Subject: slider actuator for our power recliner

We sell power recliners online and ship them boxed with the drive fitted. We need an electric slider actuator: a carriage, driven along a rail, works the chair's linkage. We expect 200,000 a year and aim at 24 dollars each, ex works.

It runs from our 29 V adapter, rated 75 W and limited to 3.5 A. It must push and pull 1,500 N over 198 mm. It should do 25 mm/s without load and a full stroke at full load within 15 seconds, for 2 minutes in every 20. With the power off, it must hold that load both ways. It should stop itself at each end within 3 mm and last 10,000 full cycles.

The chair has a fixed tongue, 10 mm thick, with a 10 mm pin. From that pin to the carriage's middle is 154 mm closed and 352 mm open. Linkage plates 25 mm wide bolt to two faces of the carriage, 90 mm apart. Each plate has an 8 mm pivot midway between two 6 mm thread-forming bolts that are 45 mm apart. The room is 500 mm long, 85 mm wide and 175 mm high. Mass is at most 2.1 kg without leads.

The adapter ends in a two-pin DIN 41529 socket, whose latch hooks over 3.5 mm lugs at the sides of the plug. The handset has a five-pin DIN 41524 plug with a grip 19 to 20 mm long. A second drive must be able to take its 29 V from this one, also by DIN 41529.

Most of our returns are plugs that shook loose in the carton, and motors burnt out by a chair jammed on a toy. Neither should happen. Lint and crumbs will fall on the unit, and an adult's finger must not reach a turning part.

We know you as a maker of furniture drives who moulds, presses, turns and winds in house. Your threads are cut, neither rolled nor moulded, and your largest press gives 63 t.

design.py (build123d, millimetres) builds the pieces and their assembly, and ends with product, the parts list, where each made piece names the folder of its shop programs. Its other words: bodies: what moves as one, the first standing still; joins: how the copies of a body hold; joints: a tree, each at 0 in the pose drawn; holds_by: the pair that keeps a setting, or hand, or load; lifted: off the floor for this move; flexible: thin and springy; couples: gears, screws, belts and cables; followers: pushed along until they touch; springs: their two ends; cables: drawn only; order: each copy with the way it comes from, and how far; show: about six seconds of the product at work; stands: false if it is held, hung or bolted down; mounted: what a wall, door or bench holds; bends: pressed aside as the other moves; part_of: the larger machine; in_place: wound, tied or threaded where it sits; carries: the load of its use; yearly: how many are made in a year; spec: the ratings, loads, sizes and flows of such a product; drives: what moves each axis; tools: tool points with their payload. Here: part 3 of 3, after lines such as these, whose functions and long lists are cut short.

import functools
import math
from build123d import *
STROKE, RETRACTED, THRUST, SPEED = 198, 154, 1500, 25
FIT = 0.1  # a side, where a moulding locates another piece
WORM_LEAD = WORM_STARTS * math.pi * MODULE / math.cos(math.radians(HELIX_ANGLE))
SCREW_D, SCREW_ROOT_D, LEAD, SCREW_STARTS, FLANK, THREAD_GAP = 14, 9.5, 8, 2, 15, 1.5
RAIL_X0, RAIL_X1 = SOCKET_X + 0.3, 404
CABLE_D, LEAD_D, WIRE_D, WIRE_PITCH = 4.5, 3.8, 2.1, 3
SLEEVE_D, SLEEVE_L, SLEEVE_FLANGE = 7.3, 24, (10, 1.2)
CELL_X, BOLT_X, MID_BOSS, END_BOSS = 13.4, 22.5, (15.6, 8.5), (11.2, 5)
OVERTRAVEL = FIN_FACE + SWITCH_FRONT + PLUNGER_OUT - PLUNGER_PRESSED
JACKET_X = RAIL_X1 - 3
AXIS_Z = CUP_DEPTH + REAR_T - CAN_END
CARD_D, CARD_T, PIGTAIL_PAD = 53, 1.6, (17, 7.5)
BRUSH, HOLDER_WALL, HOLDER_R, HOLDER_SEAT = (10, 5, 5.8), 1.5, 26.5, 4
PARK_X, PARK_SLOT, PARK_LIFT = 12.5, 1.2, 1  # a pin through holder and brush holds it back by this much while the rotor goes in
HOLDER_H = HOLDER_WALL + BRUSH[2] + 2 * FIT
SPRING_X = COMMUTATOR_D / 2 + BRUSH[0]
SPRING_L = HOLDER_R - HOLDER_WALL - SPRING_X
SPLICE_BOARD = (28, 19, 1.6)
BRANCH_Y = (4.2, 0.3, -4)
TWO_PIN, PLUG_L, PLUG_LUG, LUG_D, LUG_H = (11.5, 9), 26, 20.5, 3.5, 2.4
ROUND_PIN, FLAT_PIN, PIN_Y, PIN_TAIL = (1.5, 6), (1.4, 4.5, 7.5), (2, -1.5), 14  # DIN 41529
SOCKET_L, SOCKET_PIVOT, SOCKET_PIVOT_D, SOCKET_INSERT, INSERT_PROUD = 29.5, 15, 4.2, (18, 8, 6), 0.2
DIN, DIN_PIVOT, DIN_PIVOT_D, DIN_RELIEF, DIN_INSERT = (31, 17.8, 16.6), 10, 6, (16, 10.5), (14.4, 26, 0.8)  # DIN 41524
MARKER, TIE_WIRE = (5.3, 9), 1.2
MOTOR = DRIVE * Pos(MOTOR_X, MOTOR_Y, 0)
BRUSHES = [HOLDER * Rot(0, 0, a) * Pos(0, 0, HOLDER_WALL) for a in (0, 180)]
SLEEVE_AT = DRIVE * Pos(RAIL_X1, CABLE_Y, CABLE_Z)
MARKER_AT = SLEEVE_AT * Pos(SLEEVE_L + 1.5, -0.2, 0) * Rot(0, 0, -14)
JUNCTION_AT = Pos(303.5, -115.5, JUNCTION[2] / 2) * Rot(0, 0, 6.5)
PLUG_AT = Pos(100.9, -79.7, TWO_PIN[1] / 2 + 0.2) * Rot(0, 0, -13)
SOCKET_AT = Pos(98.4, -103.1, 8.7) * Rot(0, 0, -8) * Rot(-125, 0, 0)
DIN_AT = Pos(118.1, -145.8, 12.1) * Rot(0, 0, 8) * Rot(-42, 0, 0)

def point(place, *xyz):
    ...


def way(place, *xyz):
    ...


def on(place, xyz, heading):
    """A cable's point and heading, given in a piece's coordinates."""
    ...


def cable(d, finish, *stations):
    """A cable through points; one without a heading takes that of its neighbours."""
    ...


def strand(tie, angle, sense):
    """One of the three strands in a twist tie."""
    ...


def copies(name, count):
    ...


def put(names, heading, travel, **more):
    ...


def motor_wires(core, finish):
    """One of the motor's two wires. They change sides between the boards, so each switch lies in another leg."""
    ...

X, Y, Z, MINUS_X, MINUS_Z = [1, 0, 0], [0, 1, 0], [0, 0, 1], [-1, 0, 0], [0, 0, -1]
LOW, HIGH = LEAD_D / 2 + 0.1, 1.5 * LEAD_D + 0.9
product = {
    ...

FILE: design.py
    "tools": [{"on": "Carriage-1", "at": [RETRACTED, 0, AXIS_Z], "payload_kg": round(THRUST / 9.81)}],  # along the rail
    "bends": [["Handset latch-1", "Handset socket-1"]],
    "springs": [{"copy": f"Brush spring-{k + 1}", "from": ["frame", point(place, SPRING_X, 0, BRUSH[2] / 2)],
                 "to": ["frame", point(place, SPRING_X + SPRING_L, 0, BRUSH[2] / 2)]} for k, place in enumerate(BRUSHES)],
    # Supply: 29 V from the chair's adapter, which limits the current: 2.6 A rated, 3.5 A at the peak, by the two-pin plug to the splice board.
    # Auxiliary: the same 29 V, passed on to the two-pin socket for a second drive.
    # Driver: the handset's two changeover contacts, by the five-pin socket (1 plus, 2 and 5 minus, 3 and 4 the motor).
    #   Letting go of the button cuts the supply and shorts the motor.
    # Motor: splice board, two-core cable, outer limit board, inner limit board, plug, brush card (thermal cut-out, capacitor), brushes.
    #   The cut-out opens when a stall or overwork has heated the winding.
    #   Plus on the brown core drives the carriage out.
    # Limits: a changeover switch in each leg. Tripped, it shorts the motor through one diode, which stops it within 1 mm
    #   (6 A at first, gone in 20 ms); a second diode lets it back off. The brake needs no current.
    "cables": [
        cable(CABLE_D, "black rubber", on(SLEEVE_AT, (JACKET_X - RAIL_X1, 0, 0), X), on(SLEEVE_AT, (SLEEVE_L - 2, 0, 0), X), on(MARKER_AT, (1, 0, 0), X), on(MARKER_AT, (MARKER[1], 0, 0), X),
              (450, -25.5, 94), (457.5, -38, 79), (456.5, -54, 59), (446, -70.5, 38), (418.5, -93, 15), (380, -106, 6), on(JUNCTION_AT, (30, 0, 0), MINUS_X),
              on(JUNCTION_AT, (SPLICE_BOARD[0] / 2, 0, 0), MINUS_X)),
        cable(LEAD_D, "black rubber", on(JUNCTION_AT, (-SPLICE_BOARD[0] / 2, BRANCH_Y[0], 0), MINUS_X), on(JUNCTION_AT, (-26, BRANCH_Y[0], 0), MINUS_X),
              (256.5, -115, HIGH), (234, -112, 3), (212, -104, LOW), strand(0, 210, -1), (164.5, -89.5, LOW), (145, -83, LOW + 0.5), ((136.5, -79.5, 13), Z), (146, -83.5, 23),
              (169.5, -92, 13), strand(0, 330, 1), (220, -96, 4), (238.5, -98.5, 9), (246.5, -106, 11), (236, -112.5, 10.5), (215, -105.5, HIGH + 0.5), strand(0, 90, -1),
              (164.5, -96, 3), (134, -89, LOW + 0.5), on(PLUG_AT, (1, 0, 0), MINUS_X), on(PLUG_AT, (PIN_TAIL - PLUG_L, 0, 0), MINUS_X)),
        cable(LEAD_D, "black rubber", on(JUNCTION_AT, (-SPLICE_BOARD[0] / 2, BRANCH_Y[1], 0), MINUS_X), on(JUNCTION_AT, (-26, BRANCH_Y[1], 0), MINUS_X),
              (250.5, -120.5, HIGH), (220, -122.5, HIGH), strand(1, 90, -1), (174.5, -133, HIGH), (157, -138.5, HIGH), (144, -136, 5), (139.5, -128, 3), (145, -119.5, LOW),
              (157, -118, LOW), (174.5, -122.5, LOW), strand(1, 210, 1), (215, -132, LOW), (235, -134, LOW), (248.5, -128.5, LOW), (252.5, -117.5, LOW), (246, -107.5, LOW),
              (234, -106.5, LOW), (219, -114.5, LOW), strand(1, 330, -1), (161.5, -114.5, LOW), (130, -108, 4), on(SOCKET_AT, (1, 0, 0), MINUS_X),
              on(SOCKET_AT, (SOCKET_INSERT[0] - SOCKET_L, 0, 0), MINUS_X)),
        cable(CABLE_D, "black rubber", on(JUNCTION_AT, (-SPLICE_BOARD[0] / 2, BRANCH_Y[2], 0), MINUS_X), on(JUNCTION_AT, (-26, BRANCH_Y[2], 0), MINUS_X),
              (249.5, -126.5, HIGH), (220, -132, HIGH), (189.5, -137.5, 3), (164.5, -141, 3), on(DIN_AT, (DIN_RELIEF[0] + 1, 0, 0), MINUS_X),
              on(DIN_AT, (DIN_INSERT[1] - DIN_INSERT[2] - DIN[0], 0, 0), MINUS_X)),
        *motor_wires(0, "#8a4b2a plastic"),
        *motor_wires(1, "#2a5fb0 plastic"),
        *[cable(1, "copper", on(place, (PIGTAIL_PAD[0], BRUSH[1] / 2, 2.4), Y), on(place, (*PIGTAIL_PAD, HOLDER_H - HOLDER_WALL), (0, 0.2, 1))) for place in BRUSHES],
    ],
    "order": [
        {"put": ["Gearbox body-1"]},
        {"group": "brush gear", "steps": [{"put": ["Brush holder-1"]}, put(copies("Brush", 2), Z, 10), put(copies("Brush spring", 2), Z, 10)]},
        # The wound rotor is fused to its commutator, varnished, skimmed and balanced, which no step lists
        {"group": "rotor", "steps": [
            {"put": ["Worm shaft-1"]},
            put(["Armature stack-1"], MINUS_Z, 60),
            put(["Commutator-1"], Z, 64),
            {"put": ["Armature winding-1"], "in_place": "wound"},
            put(["Circlip-1"], Z, 42),
            put(["Motor bearing inner-1", "Motor bearing outer-1"], MINUS_Z, 12)]},
        {"group": "magnets", "steps": [{"put": ["Magnet cage-1"]}, put(copies("Magnet", 2), Z, 14)]},
        {"group": "stator", "steps": [{"put": ["Motor can-1"]}, put(["@magnets"], MINUS_Z, 55)]},
        {"group": "rear", "steps": [{"put": ["Rear shield-1"]}, put(["Wave washer-1"], Z, 14)]},
        {"group": "card", "steps": [{"put": ["Brush card-1"]}, put(["Thermal cut-out-1"], MINUS_Z, 10)]},
        {"group": "motor", "steps": [
            {"put": ["Front shield-1"]},
            put(["Worm bearing inner-1", "Worm bearing outer-1"], MINUS_Z, 14),
            put(["Snap ring-1"], MINUS_Z, 8),
            put(["@card"], MINUS_Z, 14),
            put(["@brush gear"], MINUS_Z, 24),
            put(copies("Holder screw", 2), MINUS_Z, 28),
            # The brushes are parked on two pins, which are drawn out sideways once the rotor is in
            put(["@rotor"], MINUS_Z, 70, aside={f"Brush-{k + 1}": way(place, PARK_LIFT, 0, 0) for k, place in enumerate(BRUSHES)}),
            put(["Circlip-2"], Z, 36),
            put(["@stator"], MINUS_Z, 85),
            put(["@rear"], MINUS_Z, 15),
            put(copies("Tie screw", 2), MINUS_Z, 82)]},
        {"group": "brake", "steps": [{"put": ["Brake drum-1"]}, put(["Brake ring spring-1"], MINUS_X, 16)]},
        {"group": "spindle", "steps": [
            {"put": ["Lead screw-1"]},
            put(["Thrust bearing inner-1", "Thrust bearing outer-1"], MINUS_X, 42),
            put(["Drive dog-1"], MINUS_X, 30),
            put(["Worm wheel-1"], MINUS_X, 30),
            put(["@brake"], MINUS_X, 16),
            put(["Brake dog-1"], MINUS_X, 16),
            put(["Spindle screw-1"], MINUS_X, 18),
            put(["Hub bush-1"], MINUS_X, 8)]},
        *[{"group": f"limit {k}", "steps": [{"put": [f"Limit board-{k}"]}, put([f"Limit switch-{k}", f"Switch plunger-{k}"], Y, 10)]} for k in (1, 2)],
        {"group": "strip", "steps": [{"put": ["Switch strip-1"]}, put(["@limit 1"], Y, 10), put(["@limit 2"], Y, 10), put(copies("Rivet", 4), Y, 12),
                                     {"put": copies("Cable tie", 3), "in_place": "tied"}]},
        # The clevis is moulded round its bushes, not slid onto them
        {"group": "clevis", "steps": [{"put": copies("Eye bush", 2)}, put(["Clevis-1"], Z, 30)]},
        {"group": "slide", "steps": [
            {"put": ["Rail-1"]},
            put(["@strip"], X, 340),
            put(["Carriage-1"], MINUS_X, 120, aside={"Switch plunger-1": [0, 0, OVERTRAVEL + FIT]}),
            put(["@spindle"], MINUS_X, 320, lead=LEAD, at=[0, 0, AXIS_Z])]},
        put(["@clevis"], Z, 25),
        put(["@slide"], Z, 50),
        # Only the rotor turns as the worm runs into mesh; the motor goes in straight, its header already soldered to the card
        put(["@motor"], MINUS_Z, 50, lead=WORM_LEAD, at=point(MOTOR, 0, 0, 0)),
        put(["Motor header-1"], Z, 35),
        put(copies("Motor screw", 2), Z, 52),
        put(["Motor plug-1"], Z, 35),
        put(["Gearbox cover-1"], Z, 50),
        put(["Screw guard-1"], X, 340),
        put(copies("Cover screw", 7), Z, 36),
        # The harness is made first and soldered to the strip before that goes in; its pieces are listed last
        put(["Cable sleeve-1"], X, 10),
        put(["End cap-1"], X, 32),
        put(copies("Cap screw", 2), X, 20),
        # Junction, plug and sockets are moulded round their inserts, not slid onto them
        {"group": "junction", "steps": [{"put": ["Splice board-1"]}, put(["Junction-1"], Z, 15)]},

        {"group": "plug", "steps": [{"put": ["Round pin-1", "Flat pin-1"]}, put(["Supply plug-1"], way(PLUG_AT, *X), 25)]},
        {"group": "auxiliary", "steps": [
            {"put": ["Two pin insert-1"]}, put(["Auxiliary socket-1"], way(SOCKET_AT, *X), 25), put(["Auxiliary latch-1"], way(SOCKET_AT, *MINUS_Z), 15)]},
        {"group": "handset", "steps": [
            {"put": ["Five pin insert-1"]}, put(["Handset socket-1"], way(DIN_AT, *X), 30), put(["Handset latch-1"], way(DIN_AT, *MINUS_Z), 20)]},
        *[put([f"@{end}"], Z, 25) for end in ("junction", "plug", "auxiliary", "handset")],
        {"put": ["Cable marker-1"], "in_place": "wound"},
        {"put": copies("Twist tie", 2), "in_place": "tied"},
    ],
    "show": [{"move": {"stroke": STROKE}, "seconds": 3, "steady": True}, {"move": {"stroke": 0}, "seconds": 3, "steady": True}],
    "carries": [{"on": ["Carriage-1"], "newtons": THRUST, "way": MINUS_X}],
    "stands": False,
    "mounted": ["Clevis-1"],  # the chair also holds the carriage, by its moving linkage
    "part_of": "recliner chair",
    "spec": {
        "grams": 1600,
        "volts": 29,
        "watts": 75,
        "loads": [*[{"on": "Carriage-1", "newtons": THRUST, "way": heading, "at": [RETRACTED, 0, AXIS_Z]} for heading in (MINUS_X, X)],
                  {"joint": "screw", "newton_metres": 3.1}],
        "mates": [["Carriage-1", f"holes {2 * BOLT_X:g}"]],
    },
}
